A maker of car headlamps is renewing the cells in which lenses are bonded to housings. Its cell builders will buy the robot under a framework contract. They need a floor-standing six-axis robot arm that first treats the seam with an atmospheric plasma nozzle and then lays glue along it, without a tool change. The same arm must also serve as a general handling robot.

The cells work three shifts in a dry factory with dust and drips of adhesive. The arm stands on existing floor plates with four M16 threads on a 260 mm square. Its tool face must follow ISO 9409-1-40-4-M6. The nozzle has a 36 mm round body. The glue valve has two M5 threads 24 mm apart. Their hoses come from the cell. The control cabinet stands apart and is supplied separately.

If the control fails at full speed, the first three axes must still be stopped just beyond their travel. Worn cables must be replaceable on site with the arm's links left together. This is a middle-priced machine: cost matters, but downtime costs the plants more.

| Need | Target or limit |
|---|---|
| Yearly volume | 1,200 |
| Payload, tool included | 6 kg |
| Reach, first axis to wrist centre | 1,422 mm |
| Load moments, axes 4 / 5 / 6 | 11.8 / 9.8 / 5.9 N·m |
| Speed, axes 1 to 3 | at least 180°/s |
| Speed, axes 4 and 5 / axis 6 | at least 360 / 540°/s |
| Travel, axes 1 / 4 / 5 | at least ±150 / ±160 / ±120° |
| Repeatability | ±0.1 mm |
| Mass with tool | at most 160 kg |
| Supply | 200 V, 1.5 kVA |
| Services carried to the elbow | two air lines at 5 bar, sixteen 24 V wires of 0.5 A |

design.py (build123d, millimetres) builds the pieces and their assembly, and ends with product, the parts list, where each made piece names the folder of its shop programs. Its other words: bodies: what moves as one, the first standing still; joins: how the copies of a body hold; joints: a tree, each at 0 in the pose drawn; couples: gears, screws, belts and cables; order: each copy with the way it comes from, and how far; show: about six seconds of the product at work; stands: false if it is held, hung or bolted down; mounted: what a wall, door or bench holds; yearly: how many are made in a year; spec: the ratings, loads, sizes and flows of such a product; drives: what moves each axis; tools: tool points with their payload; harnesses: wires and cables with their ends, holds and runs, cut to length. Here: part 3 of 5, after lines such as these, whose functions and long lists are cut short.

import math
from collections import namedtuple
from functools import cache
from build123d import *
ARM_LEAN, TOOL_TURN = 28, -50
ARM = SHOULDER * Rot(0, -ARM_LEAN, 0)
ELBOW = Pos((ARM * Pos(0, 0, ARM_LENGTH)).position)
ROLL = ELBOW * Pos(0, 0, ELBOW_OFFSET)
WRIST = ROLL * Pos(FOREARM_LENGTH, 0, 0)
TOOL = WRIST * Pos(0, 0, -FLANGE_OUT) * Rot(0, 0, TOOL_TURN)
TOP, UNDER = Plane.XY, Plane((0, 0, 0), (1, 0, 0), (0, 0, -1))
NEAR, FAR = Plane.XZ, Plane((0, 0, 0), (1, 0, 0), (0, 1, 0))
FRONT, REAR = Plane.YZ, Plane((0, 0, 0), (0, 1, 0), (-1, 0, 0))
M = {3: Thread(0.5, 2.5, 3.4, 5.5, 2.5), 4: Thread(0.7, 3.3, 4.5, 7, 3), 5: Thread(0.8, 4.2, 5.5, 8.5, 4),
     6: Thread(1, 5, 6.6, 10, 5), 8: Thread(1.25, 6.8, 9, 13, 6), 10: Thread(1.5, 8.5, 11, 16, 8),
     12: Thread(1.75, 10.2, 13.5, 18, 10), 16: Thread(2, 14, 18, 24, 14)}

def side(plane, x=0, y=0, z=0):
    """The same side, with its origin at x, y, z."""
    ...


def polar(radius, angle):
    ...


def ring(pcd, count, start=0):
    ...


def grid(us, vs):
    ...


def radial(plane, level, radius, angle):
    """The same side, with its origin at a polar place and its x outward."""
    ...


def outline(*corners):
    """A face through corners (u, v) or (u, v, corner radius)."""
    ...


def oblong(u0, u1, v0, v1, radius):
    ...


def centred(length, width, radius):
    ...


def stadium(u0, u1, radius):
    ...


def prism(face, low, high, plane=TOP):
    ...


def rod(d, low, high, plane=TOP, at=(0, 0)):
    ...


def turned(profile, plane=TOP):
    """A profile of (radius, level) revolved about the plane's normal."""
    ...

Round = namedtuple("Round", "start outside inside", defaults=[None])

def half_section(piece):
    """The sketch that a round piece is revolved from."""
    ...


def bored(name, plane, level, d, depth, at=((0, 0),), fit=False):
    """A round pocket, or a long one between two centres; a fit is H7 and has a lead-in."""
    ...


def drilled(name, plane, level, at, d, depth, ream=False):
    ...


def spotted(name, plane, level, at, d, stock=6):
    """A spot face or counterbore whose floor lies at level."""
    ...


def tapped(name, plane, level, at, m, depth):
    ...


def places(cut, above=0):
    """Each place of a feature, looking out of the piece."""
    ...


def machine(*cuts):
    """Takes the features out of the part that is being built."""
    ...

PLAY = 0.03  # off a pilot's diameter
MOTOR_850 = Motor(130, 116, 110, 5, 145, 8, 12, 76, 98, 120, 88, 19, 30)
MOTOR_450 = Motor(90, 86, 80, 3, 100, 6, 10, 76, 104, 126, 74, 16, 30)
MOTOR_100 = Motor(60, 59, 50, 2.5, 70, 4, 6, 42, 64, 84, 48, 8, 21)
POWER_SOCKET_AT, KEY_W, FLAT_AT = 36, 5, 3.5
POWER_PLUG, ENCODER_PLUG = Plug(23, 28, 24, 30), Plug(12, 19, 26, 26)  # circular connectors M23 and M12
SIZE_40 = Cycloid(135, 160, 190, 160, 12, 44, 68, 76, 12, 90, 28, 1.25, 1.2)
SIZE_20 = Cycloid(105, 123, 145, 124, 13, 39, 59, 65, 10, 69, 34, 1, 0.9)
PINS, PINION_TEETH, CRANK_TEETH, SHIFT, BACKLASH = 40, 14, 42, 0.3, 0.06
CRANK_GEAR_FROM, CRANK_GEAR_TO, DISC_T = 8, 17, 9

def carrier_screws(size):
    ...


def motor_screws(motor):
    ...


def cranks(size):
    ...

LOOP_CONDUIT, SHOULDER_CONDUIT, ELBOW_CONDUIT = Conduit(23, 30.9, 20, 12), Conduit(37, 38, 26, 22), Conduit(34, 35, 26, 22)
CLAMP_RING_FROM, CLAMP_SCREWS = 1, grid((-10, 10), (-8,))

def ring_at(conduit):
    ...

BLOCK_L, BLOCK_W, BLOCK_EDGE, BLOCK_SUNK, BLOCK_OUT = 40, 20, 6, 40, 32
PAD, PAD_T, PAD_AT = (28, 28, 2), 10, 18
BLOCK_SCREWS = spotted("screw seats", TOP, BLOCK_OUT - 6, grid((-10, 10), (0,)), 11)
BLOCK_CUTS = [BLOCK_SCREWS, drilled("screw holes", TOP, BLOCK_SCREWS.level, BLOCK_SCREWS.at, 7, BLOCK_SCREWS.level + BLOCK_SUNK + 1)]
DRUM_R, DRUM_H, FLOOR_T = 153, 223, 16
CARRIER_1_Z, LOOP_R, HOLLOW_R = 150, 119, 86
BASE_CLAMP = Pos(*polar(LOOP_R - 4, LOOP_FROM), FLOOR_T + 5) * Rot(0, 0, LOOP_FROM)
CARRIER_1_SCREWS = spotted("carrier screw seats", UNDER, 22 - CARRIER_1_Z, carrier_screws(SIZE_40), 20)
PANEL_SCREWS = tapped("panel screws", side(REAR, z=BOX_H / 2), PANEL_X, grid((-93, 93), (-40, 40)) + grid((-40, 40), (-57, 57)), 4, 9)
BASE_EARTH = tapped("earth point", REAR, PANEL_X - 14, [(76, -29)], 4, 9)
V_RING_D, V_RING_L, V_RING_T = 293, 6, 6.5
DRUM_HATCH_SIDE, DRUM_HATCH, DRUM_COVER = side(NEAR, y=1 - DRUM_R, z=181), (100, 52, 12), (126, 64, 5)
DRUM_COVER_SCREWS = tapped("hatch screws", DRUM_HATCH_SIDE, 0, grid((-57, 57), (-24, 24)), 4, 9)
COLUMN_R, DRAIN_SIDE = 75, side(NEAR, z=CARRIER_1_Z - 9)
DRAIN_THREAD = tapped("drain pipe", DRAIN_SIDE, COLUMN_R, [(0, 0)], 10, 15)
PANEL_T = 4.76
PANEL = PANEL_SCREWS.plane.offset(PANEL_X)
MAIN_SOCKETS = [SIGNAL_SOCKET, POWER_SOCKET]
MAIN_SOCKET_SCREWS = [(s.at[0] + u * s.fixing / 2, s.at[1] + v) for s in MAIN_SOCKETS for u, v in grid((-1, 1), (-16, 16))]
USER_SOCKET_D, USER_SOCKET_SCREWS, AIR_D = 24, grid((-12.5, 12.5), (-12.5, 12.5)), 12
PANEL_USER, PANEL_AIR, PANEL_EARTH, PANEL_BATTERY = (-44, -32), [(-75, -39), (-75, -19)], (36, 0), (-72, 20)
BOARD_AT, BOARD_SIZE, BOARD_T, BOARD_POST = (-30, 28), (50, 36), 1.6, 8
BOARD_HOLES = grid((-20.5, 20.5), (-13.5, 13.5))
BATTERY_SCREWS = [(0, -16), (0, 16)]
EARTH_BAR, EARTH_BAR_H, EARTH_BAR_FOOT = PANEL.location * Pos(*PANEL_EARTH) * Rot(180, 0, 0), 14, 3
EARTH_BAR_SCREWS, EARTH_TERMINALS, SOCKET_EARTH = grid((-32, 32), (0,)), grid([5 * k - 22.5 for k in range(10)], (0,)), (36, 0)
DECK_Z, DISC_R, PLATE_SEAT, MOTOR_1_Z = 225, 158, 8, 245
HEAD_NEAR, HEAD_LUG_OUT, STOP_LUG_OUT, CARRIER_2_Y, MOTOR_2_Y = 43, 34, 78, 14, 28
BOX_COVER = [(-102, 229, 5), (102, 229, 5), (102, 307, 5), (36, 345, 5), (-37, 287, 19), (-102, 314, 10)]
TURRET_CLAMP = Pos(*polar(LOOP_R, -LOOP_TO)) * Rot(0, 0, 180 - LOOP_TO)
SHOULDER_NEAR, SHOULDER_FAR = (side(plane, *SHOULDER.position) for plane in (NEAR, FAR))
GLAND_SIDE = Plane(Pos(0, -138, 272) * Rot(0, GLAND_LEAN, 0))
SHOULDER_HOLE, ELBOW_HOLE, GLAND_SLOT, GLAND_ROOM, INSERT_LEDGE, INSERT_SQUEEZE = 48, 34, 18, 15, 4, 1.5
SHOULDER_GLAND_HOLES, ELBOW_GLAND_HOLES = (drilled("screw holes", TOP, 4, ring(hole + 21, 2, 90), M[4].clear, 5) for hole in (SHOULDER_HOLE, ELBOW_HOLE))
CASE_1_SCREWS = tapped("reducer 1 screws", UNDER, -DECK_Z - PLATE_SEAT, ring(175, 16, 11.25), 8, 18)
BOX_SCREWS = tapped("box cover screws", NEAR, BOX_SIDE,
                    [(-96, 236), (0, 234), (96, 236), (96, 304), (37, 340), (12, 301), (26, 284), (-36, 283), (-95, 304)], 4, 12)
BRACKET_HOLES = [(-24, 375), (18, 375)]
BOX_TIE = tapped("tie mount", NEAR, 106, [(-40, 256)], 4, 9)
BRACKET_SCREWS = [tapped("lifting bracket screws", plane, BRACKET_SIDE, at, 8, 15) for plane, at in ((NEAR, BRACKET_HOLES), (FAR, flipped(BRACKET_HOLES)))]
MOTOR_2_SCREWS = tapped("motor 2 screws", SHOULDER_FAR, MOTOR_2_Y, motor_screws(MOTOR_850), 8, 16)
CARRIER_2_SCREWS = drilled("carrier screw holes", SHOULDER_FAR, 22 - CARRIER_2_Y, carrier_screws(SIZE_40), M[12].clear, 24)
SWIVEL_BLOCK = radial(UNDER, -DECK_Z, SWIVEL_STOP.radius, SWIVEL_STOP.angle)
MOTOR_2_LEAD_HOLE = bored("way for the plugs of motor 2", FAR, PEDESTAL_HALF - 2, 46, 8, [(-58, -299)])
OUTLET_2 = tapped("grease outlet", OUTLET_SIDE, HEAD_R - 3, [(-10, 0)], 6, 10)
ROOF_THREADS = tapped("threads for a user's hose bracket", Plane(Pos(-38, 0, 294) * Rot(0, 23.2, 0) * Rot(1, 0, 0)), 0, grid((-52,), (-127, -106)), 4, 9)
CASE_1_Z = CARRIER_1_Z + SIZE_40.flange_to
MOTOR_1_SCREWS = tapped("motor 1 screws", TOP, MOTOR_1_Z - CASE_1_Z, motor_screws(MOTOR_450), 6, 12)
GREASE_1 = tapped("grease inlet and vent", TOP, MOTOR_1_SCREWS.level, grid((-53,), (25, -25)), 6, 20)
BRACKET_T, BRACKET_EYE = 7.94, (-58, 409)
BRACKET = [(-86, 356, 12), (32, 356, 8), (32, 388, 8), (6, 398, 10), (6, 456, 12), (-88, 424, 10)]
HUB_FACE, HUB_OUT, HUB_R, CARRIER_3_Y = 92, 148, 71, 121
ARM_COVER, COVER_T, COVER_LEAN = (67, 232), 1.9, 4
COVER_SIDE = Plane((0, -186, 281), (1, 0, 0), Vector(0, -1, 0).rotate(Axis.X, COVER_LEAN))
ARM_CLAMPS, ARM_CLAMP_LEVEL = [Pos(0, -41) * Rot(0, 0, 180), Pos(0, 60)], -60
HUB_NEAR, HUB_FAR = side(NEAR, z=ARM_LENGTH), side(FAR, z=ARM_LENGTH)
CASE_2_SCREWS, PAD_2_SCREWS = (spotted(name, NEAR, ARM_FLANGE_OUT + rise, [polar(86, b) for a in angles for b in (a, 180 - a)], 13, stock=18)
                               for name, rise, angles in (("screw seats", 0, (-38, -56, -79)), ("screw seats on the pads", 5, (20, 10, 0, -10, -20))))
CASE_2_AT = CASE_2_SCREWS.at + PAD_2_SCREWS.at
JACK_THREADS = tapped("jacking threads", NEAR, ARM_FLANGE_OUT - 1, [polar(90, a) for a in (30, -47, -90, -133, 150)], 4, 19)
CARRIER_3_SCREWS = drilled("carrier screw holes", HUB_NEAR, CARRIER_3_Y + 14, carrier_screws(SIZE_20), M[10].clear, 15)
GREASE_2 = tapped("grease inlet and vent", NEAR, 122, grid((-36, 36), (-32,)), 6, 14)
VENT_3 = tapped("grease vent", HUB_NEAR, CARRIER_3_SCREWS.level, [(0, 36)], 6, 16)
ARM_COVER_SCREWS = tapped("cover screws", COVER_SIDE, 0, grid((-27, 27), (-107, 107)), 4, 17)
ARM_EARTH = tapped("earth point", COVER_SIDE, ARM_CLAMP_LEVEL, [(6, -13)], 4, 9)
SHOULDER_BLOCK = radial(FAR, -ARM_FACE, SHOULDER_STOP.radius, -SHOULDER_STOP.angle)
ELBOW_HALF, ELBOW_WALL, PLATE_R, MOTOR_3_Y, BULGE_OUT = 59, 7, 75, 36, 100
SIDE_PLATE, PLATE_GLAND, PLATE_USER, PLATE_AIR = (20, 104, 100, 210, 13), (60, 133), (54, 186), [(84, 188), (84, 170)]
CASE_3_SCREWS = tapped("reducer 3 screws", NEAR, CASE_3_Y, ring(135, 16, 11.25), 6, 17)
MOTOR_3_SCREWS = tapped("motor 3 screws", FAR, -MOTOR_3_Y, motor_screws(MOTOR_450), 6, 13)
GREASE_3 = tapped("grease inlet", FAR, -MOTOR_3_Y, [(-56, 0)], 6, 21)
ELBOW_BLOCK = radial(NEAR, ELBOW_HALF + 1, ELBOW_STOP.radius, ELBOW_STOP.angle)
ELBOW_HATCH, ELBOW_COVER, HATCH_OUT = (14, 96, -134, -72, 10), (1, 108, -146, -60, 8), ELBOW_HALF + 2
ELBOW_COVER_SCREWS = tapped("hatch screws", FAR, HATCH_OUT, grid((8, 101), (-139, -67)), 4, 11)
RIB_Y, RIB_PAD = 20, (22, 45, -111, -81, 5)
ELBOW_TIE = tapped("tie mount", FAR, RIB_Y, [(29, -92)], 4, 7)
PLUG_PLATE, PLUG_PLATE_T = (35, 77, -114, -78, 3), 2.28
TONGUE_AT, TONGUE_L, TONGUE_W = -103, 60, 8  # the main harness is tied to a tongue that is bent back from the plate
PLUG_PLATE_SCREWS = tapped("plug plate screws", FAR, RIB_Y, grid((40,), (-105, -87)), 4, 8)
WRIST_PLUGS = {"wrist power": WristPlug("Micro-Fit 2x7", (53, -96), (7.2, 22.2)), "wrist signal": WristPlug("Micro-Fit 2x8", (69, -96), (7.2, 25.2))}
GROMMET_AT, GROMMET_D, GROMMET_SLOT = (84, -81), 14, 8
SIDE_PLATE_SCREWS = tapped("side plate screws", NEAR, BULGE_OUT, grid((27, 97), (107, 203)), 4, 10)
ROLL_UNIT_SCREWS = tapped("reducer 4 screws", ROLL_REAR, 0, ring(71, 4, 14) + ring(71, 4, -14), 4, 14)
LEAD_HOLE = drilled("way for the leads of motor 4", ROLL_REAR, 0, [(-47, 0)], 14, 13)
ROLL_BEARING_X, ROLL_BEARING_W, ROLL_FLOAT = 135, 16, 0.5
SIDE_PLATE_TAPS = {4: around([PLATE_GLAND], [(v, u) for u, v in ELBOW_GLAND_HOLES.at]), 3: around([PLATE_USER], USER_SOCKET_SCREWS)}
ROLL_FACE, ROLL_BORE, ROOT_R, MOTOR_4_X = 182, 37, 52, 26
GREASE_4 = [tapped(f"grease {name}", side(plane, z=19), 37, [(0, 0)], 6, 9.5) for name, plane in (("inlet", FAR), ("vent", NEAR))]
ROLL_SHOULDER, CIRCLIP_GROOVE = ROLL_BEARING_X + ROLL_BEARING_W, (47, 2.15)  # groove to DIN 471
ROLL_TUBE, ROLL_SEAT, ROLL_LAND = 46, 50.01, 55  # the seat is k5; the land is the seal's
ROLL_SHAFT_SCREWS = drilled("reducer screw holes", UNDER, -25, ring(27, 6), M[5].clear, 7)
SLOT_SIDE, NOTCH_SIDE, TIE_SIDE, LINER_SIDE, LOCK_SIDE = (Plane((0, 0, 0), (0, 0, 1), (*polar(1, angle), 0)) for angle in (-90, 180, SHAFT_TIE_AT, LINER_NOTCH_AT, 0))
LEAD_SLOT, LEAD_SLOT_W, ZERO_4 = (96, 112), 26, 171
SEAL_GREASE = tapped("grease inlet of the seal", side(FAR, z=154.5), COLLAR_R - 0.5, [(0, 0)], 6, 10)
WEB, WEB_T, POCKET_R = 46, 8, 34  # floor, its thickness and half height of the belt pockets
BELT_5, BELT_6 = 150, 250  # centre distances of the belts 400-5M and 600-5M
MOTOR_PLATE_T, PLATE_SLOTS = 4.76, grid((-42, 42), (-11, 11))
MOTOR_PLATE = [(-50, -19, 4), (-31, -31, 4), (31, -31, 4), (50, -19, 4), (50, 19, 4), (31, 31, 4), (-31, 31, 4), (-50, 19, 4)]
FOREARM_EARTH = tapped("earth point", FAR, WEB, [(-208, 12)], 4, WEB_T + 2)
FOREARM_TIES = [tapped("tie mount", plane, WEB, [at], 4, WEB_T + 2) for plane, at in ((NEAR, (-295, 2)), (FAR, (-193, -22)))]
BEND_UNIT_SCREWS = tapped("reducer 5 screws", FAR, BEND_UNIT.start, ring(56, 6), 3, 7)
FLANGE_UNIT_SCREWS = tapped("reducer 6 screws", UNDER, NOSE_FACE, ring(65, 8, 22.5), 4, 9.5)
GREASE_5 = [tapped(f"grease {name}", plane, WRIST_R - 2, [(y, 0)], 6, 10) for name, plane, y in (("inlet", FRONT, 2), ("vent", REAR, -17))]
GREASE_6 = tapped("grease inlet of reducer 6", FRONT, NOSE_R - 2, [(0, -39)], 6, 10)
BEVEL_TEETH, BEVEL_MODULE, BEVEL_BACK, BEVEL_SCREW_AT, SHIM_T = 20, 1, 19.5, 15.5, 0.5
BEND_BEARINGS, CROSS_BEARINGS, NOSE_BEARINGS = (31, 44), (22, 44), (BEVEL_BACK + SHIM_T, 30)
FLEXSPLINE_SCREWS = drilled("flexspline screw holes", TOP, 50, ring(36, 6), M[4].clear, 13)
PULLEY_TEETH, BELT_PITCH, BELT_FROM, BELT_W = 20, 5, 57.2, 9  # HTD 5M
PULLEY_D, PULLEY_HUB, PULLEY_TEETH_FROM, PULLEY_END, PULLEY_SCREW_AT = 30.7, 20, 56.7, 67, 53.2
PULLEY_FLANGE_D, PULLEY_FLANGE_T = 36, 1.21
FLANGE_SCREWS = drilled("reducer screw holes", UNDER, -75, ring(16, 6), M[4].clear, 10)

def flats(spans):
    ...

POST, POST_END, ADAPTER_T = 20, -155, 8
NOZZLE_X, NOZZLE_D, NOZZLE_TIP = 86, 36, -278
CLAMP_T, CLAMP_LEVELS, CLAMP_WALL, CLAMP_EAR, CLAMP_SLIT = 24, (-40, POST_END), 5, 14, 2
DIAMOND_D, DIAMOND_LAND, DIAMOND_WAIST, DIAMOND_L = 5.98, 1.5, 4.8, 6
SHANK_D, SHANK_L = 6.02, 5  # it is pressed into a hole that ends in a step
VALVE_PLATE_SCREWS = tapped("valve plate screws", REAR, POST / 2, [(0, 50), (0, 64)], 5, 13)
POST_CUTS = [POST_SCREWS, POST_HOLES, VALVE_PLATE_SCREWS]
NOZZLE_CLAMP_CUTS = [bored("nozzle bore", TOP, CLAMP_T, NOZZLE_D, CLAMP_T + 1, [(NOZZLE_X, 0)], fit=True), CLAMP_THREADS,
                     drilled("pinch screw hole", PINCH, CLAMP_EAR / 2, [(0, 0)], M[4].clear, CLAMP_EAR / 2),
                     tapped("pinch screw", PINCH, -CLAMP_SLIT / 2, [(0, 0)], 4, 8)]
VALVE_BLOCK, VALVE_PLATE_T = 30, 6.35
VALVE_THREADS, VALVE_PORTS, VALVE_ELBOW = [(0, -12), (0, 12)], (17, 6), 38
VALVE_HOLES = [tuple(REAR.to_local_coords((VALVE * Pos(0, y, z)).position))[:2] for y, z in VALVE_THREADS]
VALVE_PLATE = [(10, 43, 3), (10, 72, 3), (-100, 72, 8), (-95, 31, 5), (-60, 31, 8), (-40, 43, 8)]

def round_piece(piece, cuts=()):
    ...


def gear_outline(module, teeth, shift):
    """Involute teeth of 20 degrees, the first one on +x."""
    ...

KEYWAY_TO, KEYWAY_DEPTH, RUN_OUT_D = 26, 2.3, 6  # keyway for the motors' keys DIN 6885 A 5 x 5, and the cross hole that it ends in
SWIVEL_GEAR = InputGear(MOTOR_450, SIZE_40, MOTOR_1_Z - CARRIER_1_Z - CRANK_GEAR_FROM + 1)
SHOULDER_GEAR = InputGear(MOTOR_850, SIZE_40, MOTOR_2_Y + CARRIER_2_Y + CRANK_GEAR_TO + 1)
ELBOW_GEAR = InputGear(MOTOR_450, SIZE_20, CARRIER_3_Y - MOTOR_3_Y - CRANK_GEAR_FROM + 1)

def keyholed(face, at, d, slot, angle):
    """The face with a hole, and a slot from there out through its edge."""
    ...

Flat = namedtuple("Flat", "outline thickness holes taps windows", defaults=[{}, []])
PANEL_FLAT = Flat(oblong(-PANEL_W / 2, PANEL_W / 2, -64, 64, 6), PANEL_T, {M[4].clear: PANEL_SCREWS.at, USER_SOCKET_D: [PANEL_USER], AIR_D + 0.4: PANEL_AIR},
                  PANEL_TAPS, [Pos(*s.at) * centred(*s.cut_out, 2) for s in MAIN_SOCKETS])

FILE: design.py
BOX_COVER_FLAT = Flat(outline(*BOX_COVER), COVER_T, {M[4].clear: BOX_SCREWS.at})
DRUM_COVER_FLAT = Flat(centred(*DRUM_COVER), COVER_T, {M[4].clear: DRUM_COVER_SCREWS.at})
ELBOW_COVER_FLAT = Flat(keyholed(oblong(*ELBOW_COVER), GROMMET_AT, GROMMET_D, GROMMET_SLOT, 90), COVER_T, {M[4].clear: ELBOW_COVER_SCREWS.at})
PLUG_PLATE_FLAT = Flat(oblong(*PLUG_PLATE), PLUG_PLATE_T, {M[4].clear: PLUG_PLATE_SCREWS.at},
                       windows=[Pos(*plug.at) * centred(*plug.cut_out, 0.3) for plug in WRIST_PLUGS.values()])
BRACKET_FLAT = Flat(outline(*BRACKET), BRACKET_T, {M[8].clear: BRACKET_HOLES, 20: [BRACKET_EYE]})
ARM_COVER_FLAT = Flat(oblong(-ARM_COVER[0] / 2, ARM_COVER[0] / 2, -ARM_COVER[1] / 2, ARM_COVER[1] / 2, 3), COVER_T, {M[4].clear: ARM_COVER_SCREWS.at})
SIDE_PLATE_FLAT = Flat(keyholed(oblong(*SIDE_PLATE), PLATE_GLAND, ELBOW_HOLE, GLAND_SLOT, -90), PANEL_T,
                       {M[4].clear: SIDE_PLATE_SCREWS.at, USER_SOCKET_D: [PLATE_USER], AIR_D + 0.4: PLATE_AIR}, SIDE_PLATE_TAPS)
MOTOR_PLATE_FLAT = Flat(outline(*MOTOR_PLATE), MOTOR_PLATE_T, {MOTOR_100.pilot + 0.3: [(0, 0)]}, {4: motor_screws(MOTOR_100)},
                        [Pos(*at) * stadium(-1.5, 1.5, 2.4) for at in PLATE_SLOTS])
PULLEY_FLANGE_FLAT = Flat(Face(Wire.make_circle(PULLEY_FLANGE_D / 2)), PULLEY_FLANGE_T, {4.2: [(0, 0)]})
VALVE_PLATE_FLAT = Flat(outline(*VALVE_PLATE), VALVE_PLATE_T, {M[5].clear: VALVE_PLATE_SCREWS.at + VALVE_HOLES})


def flat_piece(flat):
    with BuildPart() as part:
        with BuildSketch():
            add(flat.outline)
            for window in flat.windows:
                add(window, mode=Mode.SUBTRACT)
        extrude(amount=flat.thickness)
        for d, centres in (*flat.holes.items(), *flat.taps.items()):
            with Locations(*centres):
                Hole(d / 2)
    return part.part


def make_connector_panel():
    return flat_piece(PANEL_FLAT)


def make_box_cover():
    return flat_piece(BOX_COVER_FLAT)


def make_drum_cover():
    return flat_piece(DRUM_COVER_FLAT)


def make_elbow_cover():
    return flat_piece(ELBOW_COVER_FLAT)


def tongue(root=0):
    """Its wider end keeps the tie on."""
    half = [(root, TONGUE_W / 2), (TONGUE_L - 5, TONGUE_W / 2, 0.5), (TONGUE_L - 5, TONGUE_W - 1, 2), (TONGUE_L, TONGUE_W - 1, 2)]
    return outline(*half, *((u, -v, *radius) for u, v, *radius in half[::-1]))


def make_plug_plate():
    t, edge = PLUG_PLATE_T, PLUG_PLATE[1]
    with BuildPart() as plate:
        add(flat_piece(PLUG_PLATE_FLAT))
        with BuildSketch(side(FRONT, edge, TONGUE_AT, t / 2)):
            Rectangle(TONGUE_W, t)
        revolve(axis=Axis((edge, 0, -t), (0, 1, 0)), revolution_arc=90)
        extrude(Plane((edge + t, TONGUE_AT, -t), (0, 0, -1), (1, 0, 0)) * tongue(), t)
    return plate.part


def make_lifting_bracket():
    return flat_piece(BRACKET_FLAT)


def make_arm_cover():
    return flat_piece(ARM_COVER_FLAT)


def make_side_plate():
    return flat_piece(SIDE_PLATE_FLAT)


def make_motor_plate():
    return flat_piece(MOTOR_PLATE_FLAT)


def make_pulley_flange():
    return flat_piece(PULLEY_FLANGE_FLAT)


def make_valve_plate():
    return flat_piece(VALVE_PLATE_FLAT)


# ---------------------------------------------------------------- hard stops
def make_stop_block():
    with BuildPart() as block:
        with BuildSketch(Plane.XY.offset(-BLOCK_SUNK)):
            RectangleRounded(BLOCK_L, BLOCK_W, BLOCK_EDGE)
        extrude(amount=BLOCK_SUNK + BLOCK_OUT)
        machine(*BLOCK_CUTS)
    return block.part


def make_stop_pad():
    return flat_piece(Flat(centred(*PAD), PAD_T, {}))


# ---------------------------------------------------------------- milled pieces of the tool
def make_tool_post():
    with BuildPart() as post:
        with BuildSketch(Plane.XY.offset(POST_END)):
            Rectangle(POST, POST)
        extrude(amount=-ADAPTER_T - POST_END)
        machine(*POST_CUTS)
    return post.part


def clamp_outline():
    with BuildSketch(mode=Mode.PRIVATE) as sketch:
        with Locations((NOZZLE_X, 0)):
            Circle(NOZZLE_D / 2 + CLAMP_WALL)
            Rectangle(NOZZLE_X - POST / 2, POST, align=(Align.MAX, Align.CENTER))
            Rectangle(NOZZLE_D / 2 + 15, CLAMP_EAR, align=(Align.MIN, Align.CENTER))
        fillet([v for v in sketch.vertices() if abs(math.hypot(v.X - NOZZLE_X, v.Y) - NOZZLE_D / 2 - CLAMP_WALL) < 0.01], 3.5)
    return sketch.face()


def make_nozzle_clamp():
    with BuildPart() as clamp:
        extrude(clamp_outline(), CLAMP_T, dir=(0, 0, 1))
        with Locations((NOZZLE_X, 0)):
            Box(NOZZLE_D, CLAMP_SLIT, CLAMP_T, align=(Align.MIN, Align.CENTER, Align.MIN), mode=Mode.SUBTRACT)
        machine(*NOZZLE_CLAMP_CUTS)
    return clamp.part


# ---------------------------------------------------------------- bought: servomotors
def motor_section(motor):
    return outline(*[(*polar(motor.body / 2 / math.cos(math.pi / 8), 22.5 + 45 * k), motor.body / 3) for k in range(8)])


def sockets(motor):
    """Where the power and the encoder plug stand on a large motor."""
    return [Plane((x, 0, -z), (0, 1, 0), (1, 0, 0)).location for x, z in ((motor.body / 2 + 2, POWER_SOCKET_AT), (motor.cap / 2 + 2, motor.encoder - 11))]


@cache
def make_stator(motor):
    with BuildPart() as stator:
        with BuildSketch():
            Rectangle(motor.square, motor.square)
            Circle(motor.pcd / 2 + motor.screw + 0.5, mode=Mode.INTERSECT)
            with Locations(*motor_screws(motor)):
                Circle(M[motor.screw].clear / 2, mode=Mode.SUBTRACT)
        extrude(amount=-motor.flange)
        extrude(motor_section(motor), -motor.stator)
        chamfer(stator.faces().sort_by(Axis.Z)[0].edges(), 0.8)
        add(rod(motor.pilot - PLAY, 0, motor.spigot))
        if motor is not MOTOR_100:
            add([rod(POWER_PLUG.d + 2, -6, 0, Plane(sockets(motor)[0])), rod(POWER_PLUG.thread, 0, 9, Plane(sockets(motor)[0]))])
        add([rod(motor.shaft + 0.06, -motor.stator, motor.spigot), rod(motor.body / 2 + 1, 7.95 - motor.stator, 0.05 - motor.flange)], mode=Mode.SUBTRACT)
    return stator.part


def shaft_thread(motor):
    return tapped("end screw", TOP, motor.reach, [(0, 0)], 4 if motor is MOTOR_100 else 5, 9 if motor is MOTOR_100 else 14)


@cache
def make_rotor(motor):
    """Encoder disc, brake disc, magnets and the shaft with its key or flat"""
    d, disc = motor.shaft, -(motor.stator + motor.brake) / 2
    with BuildPart() as rotor:
        revolve(half_section(Round(-motor.brake - 8, [(motor.cap / 2, -motor.brake - 6), (d, disc - 2), (motor.body * 0.6, disc + 2), (d, 8 - motor.stator),
                                                      (motor.body / 2, -motor.flange), (d, motor.reach)])), Axis.Z)
        if motor is MOTOR_100:
            machine(*flats([(5, motor.reach + 1)]))
        else:
            add(prism(oblong(0.02 - KEY_W / 2, KEY_W / 2 - 0.02, 9, KEYWAY_TO - 1, 2), 4, d / 2 + 2, FRONT))
        machine(shaft_thread(motor))
    return rotor.part


@cache
def make_brake(motor):
    disc = -(motor.stator + motor.brake) / 2
    with BuildPart() as brake:
        add(prism(motor_section(motor), -motor.brake, -motor.stator))
        chamfer(brake.edges().filter_by(Plane.XY), 0.8)
        add([rod(motor.shaft + 2, -motor.brake, 0), rod(motor.body * 0.6 + 2, disc - 2.2, disc + 2.2)], mode=Mode.SUBTRACT)
    return brake.part


SMALL_SOCKETS = [Pos(MOTOR_100.cap / 2 + 1, y, 10 - MOTOR_100.encoder) for y in (-8, 8)]  # power and brake; encoder


@cache
def make_encoder(motor):
    with BuildPart() as encoder:
        add(rod(motor.cap, -motor.encoder, -motor.brake))
        fillet(encoder.faces().sort_by(Axis.Z)[0].edges(), 3)
        if motor is MOTOR_100:
            with Locations(*SMALL_SOCKETS):
                Box(10, 14, 10, align=(Align.MAX, Align.CENTER, Align.CENTER))
        else:
            with BuildSketch(Plane.XY.offset(-motor.brake)):
                with PolarLocations(motor.cap / 2, 11, 30, 330):
                    RectangleRounded((motor.body - motor.cap) / 2 + 2, 5, 2)
            extrude(amount=-15)
            add([rod(ENCODER_PLUG.d, -6, 0, Plane(sockets(motor)[1])), rod(ENCODER_PLUG.thread, 0, 9, Plane(sockets(motor)[1]))])
        add(rod(motor.cap / 2 + 6, -motor.brake - 12, -motor.brake), mode=Mode.SUBTRACT)
    return encoder.part


@cache
def make_plug(plug):
    """An angled circular plug; its cable leaves along +x."""
    with BuildPart() as part:
        revolve(half_section(Round(0, [(plug.d, 12), (plug.d - 3, plug.height + plug.d / 2)], [(plug.thread, 9.5), (0, plug.height + plug.d / 2)])), Axis.Z)
        add(turned([(0, 0), (plug.d / 2 - 3, 0), (plug.d / 2 - 3, plug.outlet - 9), (plug.d / 2 - 2, plug.outlet - 9), (plug.d / 2 - 2, plug.outlet, 2),
                    (0, plug.outlet)], side(FRONT, z=plug.height)))
    return part.part


# ---------------------------------------------------------------- bought: reducers
def main_bearings(size):
    return size.start + 8, size.length - 14


def disc_level(size):
    """Where the two cycloid discs meet."""
    return (sum(main_bearings(size)) + 10) / 2


def o_ring_level(size):
    return (size.flange_to + size.length) / 2


def make_case(size, holes, turn=0):
    """turn: how far the case stands turned against the carrier."""
    with BuildPart() as case:
        revolve(half_section(Round(size.start, [(size.body, size.flange_from), (size.flange, size.flange_to), (size.pilot - PLAY, size.length)],
                                   [(size.carrier + 10, size.start + 7), (size.carrier + 6, size.start + 18), (size.carrier + 0.6, size.length - 14),
                                    (size.carrier + 6, size.length)])), Axis.Z)
        with BuildSketch(Plane.XY.offset(o_ring_level(size))):
            Circle(size.pilot / 2 + 1)
            Circle(size.pilot / 2 - 1.6, mode=Mode.SUBTRACT)
        extrude(amount=1.35, both=True, mode=Mode.SUBTRACT)
        with BuildSketch(Plane.XY.offset(disc_level(size))):
            with PolarLocations(size.carrier / 2, PINS, -turn):
                Circle(2 * size.throw)
        extrude(amount=DISC_T, both=True)
        machine(holes)
    return case.part


CASE_1_HOLES = drilled("screw holes", TOP, SIZE_40.flange_to, CASE_1_SCREWS.at, M[8].clear, 24)
CASE_2_HOLES = tapped("arm screws", TOP, SIZE_40.flange_to, CASE_2_AT, 6, 15)  # this case is ordered tapped to the arm's pattern
CASE_3_HOLES = drilled("screw holes", TOP, SIZE_20.flange_to, CASE_3_SCREWS.at, M[6].clear, 20)


def carrier_threads(size):
    return tapped("carrier screws", UNDER, 0, carrier_screws(size), size.screw, size.screw + 8)

@cache
def make_carrier(size):
    front, rear = main_bearings(size)
    with BuildPart() as carrier:
        revolve(half_section(Round(0, [(size.carrier - PLAY, front - 0.03), (size.carrier - 12.06, rear + 10.03), (size.carrier - 4, size.length - 1)],
                                   [(34, size.length - 1)])), Axis.Z)
        with BuildSketch(Plane.XY.offset(disc_level(size))):
            Circle(size.carrier / 2)
            with PolarLocations(size.screw_pcd / 2, 2):
                Circle(size.screw, mode=Mode.SUBTRACT)
        extrude(amount=DISC_T + 0.05, both=True, mode=Mode.SUBTRACT)
        for centre in cranks(size):
            add([rod(size.module * (CRANK_TEETH + 3), 0, CRANK_GEAR_TO + 1, at=centre), rod(14.06, 0, size.length, at=centre)], mode=Mode.SUBTRACT)
        machine(carrier_threads(size))
    return carrier.part


@cache
def make_crank(size):
    with BuildPart() as crank:
        add(prism(gear_outline(size.module, CRANK_TEETH, -SHIFT), CRANK_GEAR_FROM, CRANK_GEAR_TO))
        add(rod(14, CRANK_GEAR_FROM - 2, size.length - 4))
        add([rod(17, level + 0.4, level + DISC_T - 0.4, at=(way * size.throw, 0)) for way, level in ((1, disc_level(size) - DISC_T), (-1, disc_level(size)))])
    return crank.part


@cache
def make_cycloid_disc(size):
    """One lobe fewer than the case has pins."""
    def lobe(angle):
        path = Vector(polar(size.carrier / 2, angle)) - Vector(polar(size.throw, PINS * angle))
        normal = Vector(polar(size.carrier / 2, angle)) - Vector(polar(size.throw * PINS, PINS * angle))
        return path - normal.normalized() * (2 * size.throw + 0.1)

    count = 8 * (PINS - 1)
    with BuildPart() as disc:
        with BuildSketch(Plane.XY.offset(0.4)):
            add(Face(Wire([Edge.make_spline([lobe(360 * k / count) for k in range(count)], periodic=True)])))
            Circle(16, mode=Mode.SUBTRACT)
            with PolarLocations(cranks(size)[0][1], 2):
                Circle(8.53, mode=Mode.SUBTRACT)
            with PolarLocations(size.screw_pcd / 2, 2, 90):
                Circle(size.screw + size.throw + 0.5, mode=Mode.SUBTRACT)
        extrude(amount=DISC_T - 0.8)
    return disc.part


@cache
def make_ring(bore, outside, width):
    return round_piece(Round(0, [(outside, width)], [(bore, width)]))


ROLL_INNER_RING = Round(0, [(60, 4.02), (73.5, 11.98), (60, ROLL_BEARING_W)], [(50, ROLL_BEARING_W)])
ROLL_OUTER_RING = Round(0, [(80, ROLL_BEARING_W)], [(70, 4), (73.56, 12), (70, ROLL_BEARING_W)])


def make_spacer(bearings):
    """Between the inner rings of two bearings 698, so that neither the press nor the end screw loads their balls"""
    first, second = bearings
    return round_piece(Round(first + 6, [(11, second)], [(8.1, second)]))


@cache
def make_lip_seal(shaft, outside, width):
    r, out = shaft / 2, outside / 2
    wall = min(1.4, (out - r) / 3)
    with BuildPart() as seal:
        revolve(Plane.XZ * outline((out, 0), (out, width), (r + 0.6, width), (r - 0.15, 1), (r + 0.8, 0.4),
                                   (r + 1.6, width - wall), (out - wall, width - wall), (out - wall, 0)), Axis.Z)
    return seal.part


@cache
def make_o_ring(bore):
    with BuildPart() as o_ring:
        Torus(bore / 2 + 1, 1)
    return o_ring.part


ROLL_OUTPUT_THREADS = tapped("shaft screws", TOP, 25, ROLL_SHAFT_SCREWS.at, 5, 10)
FLEXSPLINE_THREADS = tapped("cartridge screws", TOP, 38, FLEXSPLINE_SCREWS.at, 4, 11)
FLANGE_OUTPUT_THREADS = tapped("flange screws", TOP, 75, FLANGE_SCREWS.at, 4, 9)
ROLL_UNIT_HOLES = [drilled("screw holes", TOP, 0, ROLL_UNIT_SCREWS.at, M[4].clear, 12)]
BEND_UNIT_HOLES = [spotted("screw seats", TOP, 31.5, BEND_UNIT_SCREWS.at, 6), drilled("screw holes", TOP, 31.5, BEND_UNIT_SCREWS.at, M[3].clear, 15)]
FLANGE_UNIT_HOLES = [drilled("screw holes", TOP, 56, FLANGE_UNIT_SCREWS.at, M[4].clear, 10)]


def make_generator(piece, flat_from, flat_to):
    """A wave generator; its bore has a flat between two levels, and grease passes through its web."""
    with BuildPart() as generator:
        revolve(half_section(piece), Axis.Z)
        with PolarLocations(0.34 * max(piece.outside)[0], 4, 45):
            Hole(2)
        with Locations((FLAT_AT + 0.02, 0, flat_from)):
            Box(1, 5, flat_to - flat_from, align=(Align.MIN, Align.CENTER, Align.MIN))
    return generator.part


@cache
def make_mitre_gear():
    """A ground catalogue mitre gear; the apex of its pitch cone is the origin"""
    pitch, cone = BEVEL_MODULE * BEVEL_TEETH / 2, math.sqrt(0.5)
    back, pressure = pitch / cone, math.radians(20)
    involute = lambda r: math.tan(a := math.acos(min(back * math.cos(pressure) / r, 1))) - a

    def flank(height, way):
        half = (math.pi * BEVEL_MODULE / 2 + 2 * BACKLASH) / (2 * back) - involute(back) + involute(back + height)
        return Vector(*polar(pitch + height * cone, way * math.degrees(half) / cone), pitch - height * cone)

    heights = [BEVEL_MODULE * h for h in (-1.25, -0.7, -0.2, 0.4, 1.15)]
    gap = [flank(h, -1) for h in heights[::-1]] + [flank(h, 1) for h in heights]
    gap = [p * (2 * pitch / (p.X + p.Z)) for p in gap]
    tip, root, toe = (pitch + cone, pitch - cone), (pitch - 2 * cone, pitch + 2 * cone), 0.68
    with BuildPart() as gear:
        revolve(Plane.XZ * outline((4, toe * root[1]), (toe * root[0], toe * root[1]), (toe * tip[0], toe * tip[1]), tip, root, (8, root[1] + 0.6),
                                   (8, BEVEL_BACK - 0.5), (5.5, BEVEL_BACK - 0.5), (5.5, BEVEL_BACK), (4, BEVEL_BACK)), Axis.Z)
        with PolarLocations(0, BEVEL_TEETH, 90 / BEVEL_TEETH):
            add(Solid.make_loft([Wire.make_polygon([p * k for p in gap]) for k in (0.6, 1.05)], ruled=True), mode=Mode.SUBTRACT)
        add(rod(3, 3, 9, side(FRONT, z=BEVEL_SCREW_AT)), mode=Mode.SUBTRACT)
    return gear.part


def make_belt(span):
    """An HTD belt from the wrist centre back to its motor"""
    r = PULLEY_D / 2 + 0.02
    teeth = grid(range(-span + BELT_PITCH, 0, BELT_PITCH), (0.3 - r, r - 0.3))
    teeth += [(x + u, v) for x, start in ((0, -90), (-span, 90)) for u, v in ring(2 * r - 0.6, PULLEY_TEETH, start)[:PULLEY_TEETH // 2 + 1]]
    with BuildPart() as belt:
        with BuildSketch(Plane.XY.offset(BELT_FROM)):
            add(stadium(-span, 0, r + 1.7))
            add(stadium(-span, 0, r), mode=Mode.SUBTRACT)
            with Locations(*teeth):
                Circle(1.5)
        extrude(amount=BELT_W)
    return belt.part


# ---------------------------------------------------------------- bought: fittings
CAP, BUTTON, SET, SEMS = "ISO4762", "ISO7380", "ISO4026", "socket cap screw 12.9 with captive washer 300 HV"
# The washers keep the pressure of the link screws on the aluminium castings under 180 MPa, and bridge the slots of the motor plates.
# Outside and thickness as ISO 7089
WASHERS = {4: (9, 0.8), 5: (10, 1), 6: (12, 1.6), 10: (20, 2)}


@cache
def make_screw(standard, m, length):
    button, button_key = (10.5, 4) if m == 6 else (7.6, 2.5)
    with BuildPart() as screw:
        shank = [(0, -length), (m / 2 - 0.4, -length), (m / 2, 0.4 - length), (m / 2, 0)]
        head, top, key = {CAP: ([(M[m].head / 2, 0), (M[m].head / 2, 0.9 * m), (0.45 * M[m].head, m)], m, M[m].key),
                          BUTTON: ([(button / 2, 0), (button / 2, 0.08 * m), (0.45 * button, 0.22 * m), (0.42 * m, 0.55 * m)], 0.55 * m, button_key),
                          SET: ([], 0, m / 2)}[CAP if standard == SEMS else standard]
        if standard == SEMS:
            outside, thickness = WASHERS[m]
            shank[-1:] = [(m / 2, -thickness), (outside / 2, -thickness), (outside / 2, 0)]
        revolve(Plane.XZ * outline(*shank, *head, (0, top)), Axis.Z)
        with BuildSketch(Plane.XY.offset(top)):
            RegularPolygon(key / 2, 6, major_radius=False)
        extrude(amount=-0.55 * (top or m), mode=Mode.SUBTRACT)
    return screw.part


@cache
def make_grease_nipple():
    with BuildPart() as nipple:
        revolve(Plane.XZ * outline((0, -5.5), (3, -5.5), (3, 3), (2.1, 4.5), (3.2, 6.5), (2, 9), (0, 9)), Axis.Z)
        with BuildSketch():
            RegularPolygon(3.5, 6, major_radius=False)
        extrude(amount=3)
    return nipple.part


def make_diamond_pin():
    """A round shank that is pressed in, and a head that four flats relieve."""
    r = DIAMOND_D / 2
    relief = outline((DIAMOND_WAIST / 2, 0), (DIAMOND_LAND / 2, -r), (DIAMOND_D, -r), (DIAMOND_D, r), (DIAMOND_LAND / 2, r))
    with BuildPart() as pin:
        revolve(half_section(Round(-SHANK_L, [(SHANK_D, 0), (DIAMOND_D, DIAMOND_L)])), Axis.Z)
        with BuildSketch():
            with PolarLocations(0, 2):
                add(relief)
        extrude(amount=DIAMOND_L, mode=Mode.SUBTRACT)
    return pin.part


DRAIN_PIPE = Round(-11, [(10, DRUM_R - COLUMN_R + 12)], [(5, DRUM_R - COLUMN_R + 2), (6, DRUM_R - COLUMN_R + 12)])
DRAIN_MOUTH = DRAIN_PIPE.outside[0][1]


def make_drain_pipe():
    with BuildPart() as pipe:
        revolve(half_section(DRAIN_PIPE), Axis.Z)
        with BuildSketch(Plane.XY.offset(DRAIN_MOUTH)):
            RegularPolygon(6.5, 6, major_radius=False)
            Circle(4, mode=Mode.SUBTRACT)
        extrude(amount=-11)
    return pipe.part


def make_gland_insert(conduit, wires, hole):
    """As sold: its gland shortens it by INSERT_SQUEEZE"""
    top = GLAND_ROOM + INSERT_SQUEEZE
    return round_piece(Round(-4.5, [(hole, 0), (hole + 2 * INSERT_LEDGE, top)], [(wires, 3), (conduit.d, top)]))


def make_clamp_bush(conduit, wires):
    """It lies in one half of a clamp and grips the wires; the other half closes on the guard's end"""
    return round_piece(Round(-conduit.grip / 2, [(conduit.d + 0.2, 0)], [(wires - 0.6, 0)]))


def make_v_ring():
    """It is drawn as fitted: stretched from its free bore of 270, its lip bent against the turret"""
    r, face = V_RING_D / 2, DECK_Z - DRUM_H + V_RING_L
    with BuildPart() as v_ring:
        revolve(Plane.XZ * outline((r - 0.1, 0), (r + V_RING_T, 0), (r + V_RING_T, 4), (r + 1.5, 4.5), (r + V_RING_T + 0.5, face - 0.9),
                                   (r + V_RING_T, face + 0.2), (r - 0.1, V_RING_L - 0.5)), Axis.Z)
    return v_ring.part


def hinged_lid(d, height, width, middle):
    """Gives the clamp that is being built its bore along y, and parts the ring into a saddle and a lid with hinge and latch."""
    for angle in (25, 155):
        seam = radial(side(NEAR, 0, middle, height), 0, d / 2, angle)
        add(rod(4, -width / 2, width / 2, seam, (3.6, 0)))
        add(prism(outline((-1, -0.25), (2.2, -0.25), (2.2, 0.25), (-1, 0.25)), -width, width, seam), mode=Mode.SUBTRACT)
    add(rod(d, -width, width, side(NEAR, 0, middle, height)), mode=Mode.SUBTRACT)


@cache
def make_conduit_clamp(conduit):
    """The conduit runs along y"""
    with BuildPart() as clamp:
        extrude(oblong(-15, 15, -15, conduit.grip + 2 * CLAMP_RING_FROM, 3), 5)
        with BuildSketch(Plane.XZ.offset(-ring_at(conduit))):
            with Locations((0, conduit.height)):
                Circle(conduit.d / 2 + 3.5)
                Rectangle(26, conduit.height - 1, align=(Align.CENTER, Align.MAX))
        extrude(amount=conduit.grip / 2, both=True)
        hinged_lid(conduit.d, conduit.height, conduit.grip, ring_at(conduit))
        machine(drilled("screw holes", TOP, 5, CLAMP_SCREWS, M[5].clear, 5))
    return clamp.part


def make_edge_guard():
    """A strip that grips the edge of the roll shaft's slot"""
    with BuildPart() as guard:
        add(prism(stadium(*LEAD_SLOT, LEAD_SLOT_W / 2 + 0.1), 5, ROLL_TUBE, SLOT_SIDE))
        add(rod(ROLL_TUBE + 2, 0, ROLL_FACE), mode=Mode.INTERSECT)
        add([prism(stadium(*LEAD_SLOT, LEAD_SLOT_W / 2 - 1.2), 0, ROLL_TUBE, SLOT_SIDE), rod(ROLL_BORE - 2, 0, ROLL_FACE)], mode=Mode.SUBTRACT)
    return guard.part


TIE_MOUNT_T, TIE_AT, TIE_UP = 3.5, 11, 7


@cache
def make_tie_mount():
    with BuildPart() as mount:
        extrude(oblong(-5, 17, -5, 5, 2), TIE_MOUNT_T)
        with Locations((TIE_AT, 0, TIE_UP - 4)):
            Box(10, 10, 4, align=(Align.CENTER, Align.CENTER, Align.MIN))
            Box(5, 10, 2, align=(Align.CENTER, Align.CENTER, Align.MIN), mode=Mode.SUBTRACT)
        Hole(M[4].clear / 2)
    return mount.part


def make_circlip():
    with BuildPart() as clip:
        with BuildSketch():
            with Locations((-1, 0)):
                Circle(27.6)
            Circle(CIRCLIP_GROOVE[0] / 2, mode=Mode.SUBTRACT)
            Rectangle(30, 5, align=(Align.MIN, Align.CENTER), mode=Mode.SUBTRACT)
        extrude(amount=-2)
    return clip.part


def make_main_socket(size):
    length, width = size.cut_out
    with BuildPart() as socket:
        extrude(centred(size.fixing + 10, 43, 4), 4)
        extrude(centred(size.fixing - 10, 40, 4), 28)
        extrude(centred(length - 1, width - 1, 3), -8)
        add(prism(centred(size.fixing - 16, 34, 2), 16, 28), mode=Mode.SUBTRACT)
        if size.male:
            add([rod(2.5, 16, 25, at=at) for at in size.contacts])
            with Locations(*((way * SOCKET_EARTH[0], 0, 16) for way in (-1, 1))):
                Box(1.5, 10, 11.5, align=(Align.CENTER, Align.CENTER, Align.MIN))
        else:
            add([rod(2, 10, 16, at=at) for at in size.contacts], mode=Mode.SUBTRACT)
        add([rod(6, 19, 24, side(plane, way * (size.fixing / 2 - 21), 0, 14)) for plane in (NEAR, FAR) for way in (-1, 1)])
        with GridLocations(size.fixing, 32, 2, 2):
            Hole(M[4].clear / 2)
    return socket.part


def make_earth_bar():
    with BuildPart() as bar:
        extrude(centred(76, 11, 2), EARTH_BAR_FOOT)
        extrude(centred(53, 11, 1), EARTH_BAR_H)
        machine(drilled("screw holes", TOP, EARTH_BAR_FOOT, EARTH_BAR_SCREWS, M[4].clear, EARTH_BAR_FOOT),
                bored("terminals", TOP, EARTH_BAR_H, 3.5, 9, EARTH_TERMINALS))
    return bar.part


LOCK_WASHER_T = 0.8  # pressed flat


@cache
def make_lock_washer(bore, outside):
    with BuildPart() as washer:
        with BuildSketch():
            Circle(outside / 2)
            Circle(bore / 2, mode=Mode.SUBTRACT)
            with PolarLocations(outside / 2, 11):
                Rectangle(outside / 5, 0.4, mode=Mode.SUBTRACT)
        extrude(amount=LOCK_WASHER_T)
    return washer.part


@cache
def make_user_socket():
    with BuildPart() as socket:
        extrude(oblong(-16, 16, -16, 16, 3), 2.5)
        revolve(half_section(Round(-9, [(USER_SOCKET_D - 0.5, 0), (27, 16)], [(0, 8), (22, 16)])), Axis.Z)
        with Locations(*USER_SOCKET_SCREWS):
            Hole(M[3].clear / 2)
    return socket.part


@cache
def make_socket_cap():
    with BuildPart() as cap:
        revolve(Plane.XZ * outline((13.5, 7), (16.5, 7), (16.5, 20, 2.5), (3, 20), (3, 22, 1), (0, 22), (0, 16), (13.5, 16)), Axis.Z)
    return cap.part


@cache
def make_air_union():
    with BuildPart() as union:
        revolve(half_section(Round(-14, [(AIR_D, 0), (11, 12)], [(4, 12)])), Axis.Z)
        with BuildSketch():
            RegularPolygon(7, 6, major_radius=False)
            Circle(4, mode=Mode.SUBTRACT)
        extrude(amount=5)
    return union.part


@cache
def make_union_nut():
    with BuildPart() as nut:
        with BuildSketch():
            RegularPolygon(7.5, 6, major_radius=False)
            Circle(AIR_D / 2, mode=Mode.SUBTRACT)
        extrude(amount=-4)
    return nut.part


def make_battery_board():
    with BuildPart() as board:
        with BuildSketch():
            Rectangle(*BOARD_SIZE)
        extrude(amount=BOARD_T)
        with Locations(*BOARD_HOLES):
            Hole(1.6)
    return board.part


BATTERY_D, BATTERY_L, BATTERY_UP = 17, 50, 17


def make_battery():
    with BuildPart() as battery:
        add(rod(BATTERY_D, -BATTERY_L / 2, BATTERY_L / 2, side(NEAR, z=BATTERY_UP)))
        fillet(battery.edges().filter_by(GeomType.CIRCLE), 1)
    return battery.part


def make_battery_clip():
    with BuildPart() as clip:
        extrude(oblong(-6, 6, -21, 21, 2), 2)
        with BuildSketch(Plane.XZ):
            with Locations((0, BATTERY_UP)):
                Circle(BATTERY_D / 2 + 1.4)
                Rectangle(6, BATTERY_UP - 1, align=(Align.CENTER, Align.MAX))
                Circle(BATTERY_D / 2, mode=Mode.SUBTRACT)
                Rectangle(BATTERY_D - 1.4, BATTERY_D, align=(Align.CENTER, Align.MIN), mode=Mode.SUBTRACT)
        extrude(amount=10, both=True)
        with Locations(*BATTERY_SCREWS):
            Hole(M[3].clear / 2)
    return clip.part


def make_plasma_nozzle():
    r, top = NOZZLE_D / 2, POST_END + CLAMP_T
    with BuildPart() as nozzle:
        revolve(Plane.XZ * outline((1, NOZZLE_TIP), (2.2, NOZZLE_TIP), (6.5, -250), (6.5, -241), (9.5, -240), (9.5, -222),
                                   (r, -214, 3), (r, top, 1), (1, top)), Axis.Z)
    return nozzle.part


NOZZLE_LEAD = Round(POST_END + CLAMP_T, [(20, -73)], [(2, -73)])
HOSE_COUPLING = Round(-73, [(23, -48), (NOZZLE_D, -5)], [(2, -5)])


def make_glue_valve():
    """Air opens and shuts the needle; the glue inlet is free for the cell's feed hose."""
    with BuildPart() as valve:
        revolve(Plane.XZ * outline((0, -128), (1.5, -128), (5.5, -77), (10, -77), (10, -52), (7, -50), (7, 23), (24, 23, 3), (24, 46), (29, 46), (29, 58, 2),
                                   (11, 64), (11, 94, 2), (0, 94)), Axis.Z)
        Box(VALVE_BLOCK, VALVE_BLOCK, 46)
        with BuildSketch(Plane.XY.offset(-46)):
            RegularPolygon(12, 6, major_radius=False)
        extrude(amount=20)
        for z in VALVE_PORTS:
            add([rod(8, 0, VALVE_ELBOW, side(FAR, x=6, z=z)), rod(10, -1, 22, side(FRONT, y=VALVE_ELBOW, z=z))])
        add([rod(12, 0, 23, side(FRONT, z=-6)), rod(6, 23, 29, side(FRONT, z=-6)), rod(11, 29, 34, side(FRONT, z=-6))])
        add([rod(11, 0, 20, side(FAR, z=-36)), rod(17, 20, 30, side(FAR, z=-36)), rod(12, 0, 34, side(FAR, z=-12))])
        machine(VALVE_MOUNT)
    return valve.part


VALVE_MOUNT = tapped("mounting screws", REAR, VALVE_BLOCK / 2, VALVE_THREADS, 5, 10)
WRIST_LEADS_D, MOTOR_2_LEADS_D, MOTOR_3_LEADS_D, MOTOR_4_LEADS_D, MOTOR_5_LEADS_D = 7.4, 9.7, 7.5, 5, 5.8


def make_turret_grommet():
    hole = MOTOR_2_LEAD_HOLE
    return round_piece(Round(1 - hole.depth, [(hole.size + 0.4, 0), (hole.size + 3.5, 3)], [(MOTOR_2_LEADS_D, 3)]))


def make_grommet():
    return round_piece(Round(-2, [(GROMMET_D + 1.5, 0), (GROMMET_D, COVER_T), (GROMMET_D + 6, COVER_T + 3)], [(MOTOR_3_LEADS_D, COVER_T + 3)]))


# ---------------------------------------------------------------- where things sit
ON_REDUCER = [Pos(0, 0, CARRIER_1_Z), SHOULDER_NEAR.offset(CARRIER_2_Y).location, ARM * HUB_FAR.offset(-CARRIER_3_Y).location]
ON_CASE = [ON_REDUCER[0], ARM * NEAR.offset(CARRIER_2_Y).location, ELBOW * FAR.offset(-CARRIER_3_Y).location]
ON_ROLL, ON_ROLL_REAR = ROLL * FRONT.location, ROLL * REAR.location
ON_BEND, ON_CROSS, ON_NOSE = (WRIST * plane.location for plane in (FAR, NEAR, UNDER))
ON_FLANGE = ON_NOSE * Rot(0, 0, -TOOL_TURN)
ON_MOTOR = [UNDER.offset(-MOTOR_1_Z).location * Rot(0, 0, 180), SHOULDER_NEAR.offset(-MOTOR_2_Y).location * Rot(0, 0, 180),
            ELBOW * NEAR.offset(MOTOR_3_Y).location * Rot(0, 0, -90), ON_ROLL * Pos(0, 0, -MOTOR_4_X) * Rot(0, 0, 180),
            ON_BEND * Pos(-BELT_5, 0, WEB) * Rot(0, 0, 180), ON_CROSS * Pos(-BELT_6, 0, WEB) * Rot(0, 0, 180)]
ON_ROTOR = [*ON_MOTOR[:2], ARM * HUB_NEAR.offset(MOTOR_3_Y).location, *ON_MOTOR[3:]]
ON_PULLEY = [ON_BEND, ON_CROSS, *[place * Pos(0, 0, -WEB) for place in ON_MOTOR[4:]]]
ON_SHAFT_BEARING = [place * Pos(0, 0, level) for place, levels in ((ON_BEND, BEND_BEARINGS), (ON_CROSS, CROSS_BEARINGS), (ON_NOSE, NOSE_BEARINGS))
                    for level in levels]
LARGE_MOTORS = [MOTOR_450, MOTOR_850, MOTOR_450]
ON_POWER_PLUG = [place * sockets(motor)[0] * Rot(0, 0, turn) for place, motor, turn in zip(ON_MOTOR, LARGE_MOTORS, (180, 0, -60))]
ON_ENCODER_PLUG = [place * sockets(motor)[1] * Rot(0, 0, turn) for place, motor, turn in zip(ON_MOTOR, LARGE_MOTORS, (130, 0, 0))]
ON_LOOP_CLAMP = [BASE_CLAMP, UNDER.offset(-DECK_Z).location * TURRET_CLAMP]
ON_ARM_CLAMP = [ARM * COVER_SIDE.offset(ARM_CLAMP_LEVEL).location * clamp for clamp in ARM_CLAMPS]
ON_CLAMP_BUSH = [place * side(FAR, 0, ring_at(c), c.height).location for place, c in zip(ON_ARM_CLAMP, (SHOULDER_CONDUIT, ELBOW_CONDUIT))]
ON_PANEL, ON_SIDE_PLATE = PANEL.location, ELBOW * NEAR.offset(BULGE_OUT).location
ON_GLAND = [GLAND_SIDE.location * Rot(0, 0, 90), ON_SIDE_PLATE * Pos(*PLATE_GLAND, PANEL_T) * Rot(0, 0, -90)]
ON_ELBOW_COVER, ON_PLUG_PLATE = (ELBOW * FAR.offset(level).location for level in (HATCH_OUT, RIB_Y))
ON_MAIN_SOCKET = [ON_PANEL * Pos(*s.at, PANEL_T) for s in MAIN_SOCKETS]
ON_USER_SOCKET = [ON_PANEL * Pos(*PANEL_USER, PANEL_T), ON_SIDE_PLATE * Pos(*PLATE_USER, PANEL_T)]
ON_UNION = [place * Pos(*at) for place, spots in ((ON_PANEL, PANEL_AIR), (ON_SIDE_PLATE, PLATE_AIR)) for at in spots]
ON_TIE = [ELBOW * places(ELBOW_TIE)[0] * Rot(0, 0, -90),
          *(WRIST * places(cut, -WEB_T)[0] * Rot(180, 0, turn) for cut, turn in zip(FOREARM_TIES, (125, 160))), places(BOX_TIE)[0] * Rot(0, 0, 135)]
ON_BLOCK = [SWIVEL_BLOCK.location, ARM * SHOULDER_BLOCK.location, ELBOW * ELBOW_BLOCK.location]
ON_PAD = [place * side(plane, z=PAD_AT).offset(BLOCK_W / 2).location for place in ON_BLOCK for plane in (NEAR, FAR)]
ON_DRAIN = places(DRAIN_THREAD)[0]
ON_EARTH = [places(BASE_EARTH)[0] * Rot(0, 0, 180), ARM * places(ARM_EARTH)[0] * Rot(0, 0, 90), WRIST * places(FOREARM_EARTH)[0] * Rot(0, 0, 180)]
ON_EARTH_BAR = [EARTH_BAR * Pos(*at, EARTH_BAR_FOOT) for at in EARTH_BAR_SCREWS]
ON_GROMMET, ON_TURRET_GROMMET, ON_DOME_BUSH = ON_ELBOW_COVER * Pos(*GROMMET_AT), places(MOTOR_2_LEAD_HOLE)[0], ELBOW * places(LEAD_HOLE, -11)[0]
ON_LEAD_BUSH = ON_ROLL * Pos(0, 0, ROLL_FACE - 10)
ON_NOZZLE = TOOL * Pos(NOZZLE_X, 0, 0)


def on(frame, cut, above=0):
    return [frame * place for place in places(cut, above)]


def over(frames, points, level):
    return [frame * Pos(u, v, level) for frame in frames for u, v in points]


def discs(frame, size):
    return [frame * Rot(0, 0, turn) * Pos(size.throw, 0, disc_level(size) + level) for turn, level in ((90, -DISC_T), (-90, 0))]


WORLD, SWIVEL = Location(), Pos(0, 0, CASE_1_Z)
GREASE_HOLES = on(SWIVEL, GREASE_1) + on(ARM, GREASE_2) + on(ELBOW, GREASE_3) + on(ARM, VENT_3)
ON_NIPPLE, ON_VENT = GREASE_HOLES[::2], GREASE_HOLES[1::2]  # a vent's plug is out while grease goes in
ON_PLUG = [*ON_VENT, *(WRIST * places(cut)[0] for cut in GREASE_5), ON_DRAIN * Pos(0, 0, DRAIN_MOUTH), *on(WORLD, OUTLET_2),
           *(ON_ROLL_REAR * places(cut)[0] for cut in GREASE_4), *on(ON_ROLL, SEAL_GREASE), *on(WRIST, GREASE_6)]
Screws = namedtuple("Screws", "standard m length places")
# Cap screws are class 12.9 and are torqued. Earth screws are secured by serrated washers.
# All others but the plugs get medium thread locker, which JOINS leaves out
SCREWS = {
    "Carrier screw": Screws(CAP, 12, 40, on(WORLD, CARRIER_1_SCREWS) + on(WORLD, CARRIER_2_SCREWS)),
    "Swivel case screw": Screws(CAP, 8, 55, on(WORLD, CASE_1_SCREWS, 39)),
    "Stop block screw": Screws(CAP, 6, 75, over(ON_BLOCK, BLOCK_SCREWS.at, BLOCK_SCREWS.level)),
    "Motor screw M6": Screws(CAP, 6, 20, on(SWIVEL, MOTOR_1_SCREWS, MOTOR_450.flange) + on(ELBOW, MOTOR_3_SCREWS, MOTOR_450.flange)),
    "Motor screw M8": Screws(CAP, 8, 25, on(WORLD, MOTOR_2_SCREWS, MOTOR_850.flange)),
    "Swivel gear screw": Screws(CAP, 5, 70, [ON_ROTOR[0] * Pos(0, 0, SWIVEL_GEAR.tip)]),
    "Shoulder gear screw": Screws(CAP, 5, 40, [ON_ROTOR[1] * Pos(0, 0, SHOULDER_GEAR.tip)]),
    "Elbow gear screw": Screws(CAP, 5, 60, [ON_ROTOR[2] * Pos(0, 0, ELBOW_GEAR.tip)]),
    "Shoulder screw": Screws(SEMS, 6, 30, on(ARM, CASE_2_SCREWS, WASHERS[6][1])),
    "Shoulder pad screw": Screws(SEMS, 6, 35, on(ARM, PAD_2_SCREWS, WASHERS[6][1])),
    "Blanking screw": Screws(BUTTON, 4, 8, on(ARM, JACK_THREADS) + on(WORLD, ROOF_THREADS)),
    "Elbow screw": Screws(SEMS, 10, 30, on(ARM, CARRIER_3_SCREWS, WASHERS[10][1])),
    "Elbow case screw": Screws(CAP, 6, 35, on(ELBOW, CASE_3_SCREWS, SIZE_20.flange_to - SIZE_20.flange_from)),
    "Bracket screw": Screws(CAP, 8, 20, [place for cut in BRACKET_SCREWS for place in places(cut, BRACKET_T)]),
    "Conduit clamp screw": Screws(CAP, 5, 14, over(ON_LOOP_CLAMP + ON_ARM_CLAMP, CLAMP_SCREWS, 5)),
    "Turret gland screw": Screws(CAP, 4, 12, over(ON_GLAND[:1], SHOULDER_GLAND_HOLES.at, 4)),
    "Elbow gland screw": Screws(CAP, 4, 8, over(ON_GLAND[1:], ELBOW_GLAND_HOLES.at, 4)),
    "Panel screw": Screws(CAP, 4, 12, on(WORLD, PANEL_SCREWS, PANEL_T)),
    "Main socket screw": Screws(CAP, 4, 8, over([ON_PANEL], MAIN_SOCKET_SCREWS, PANEL_T + 4)),
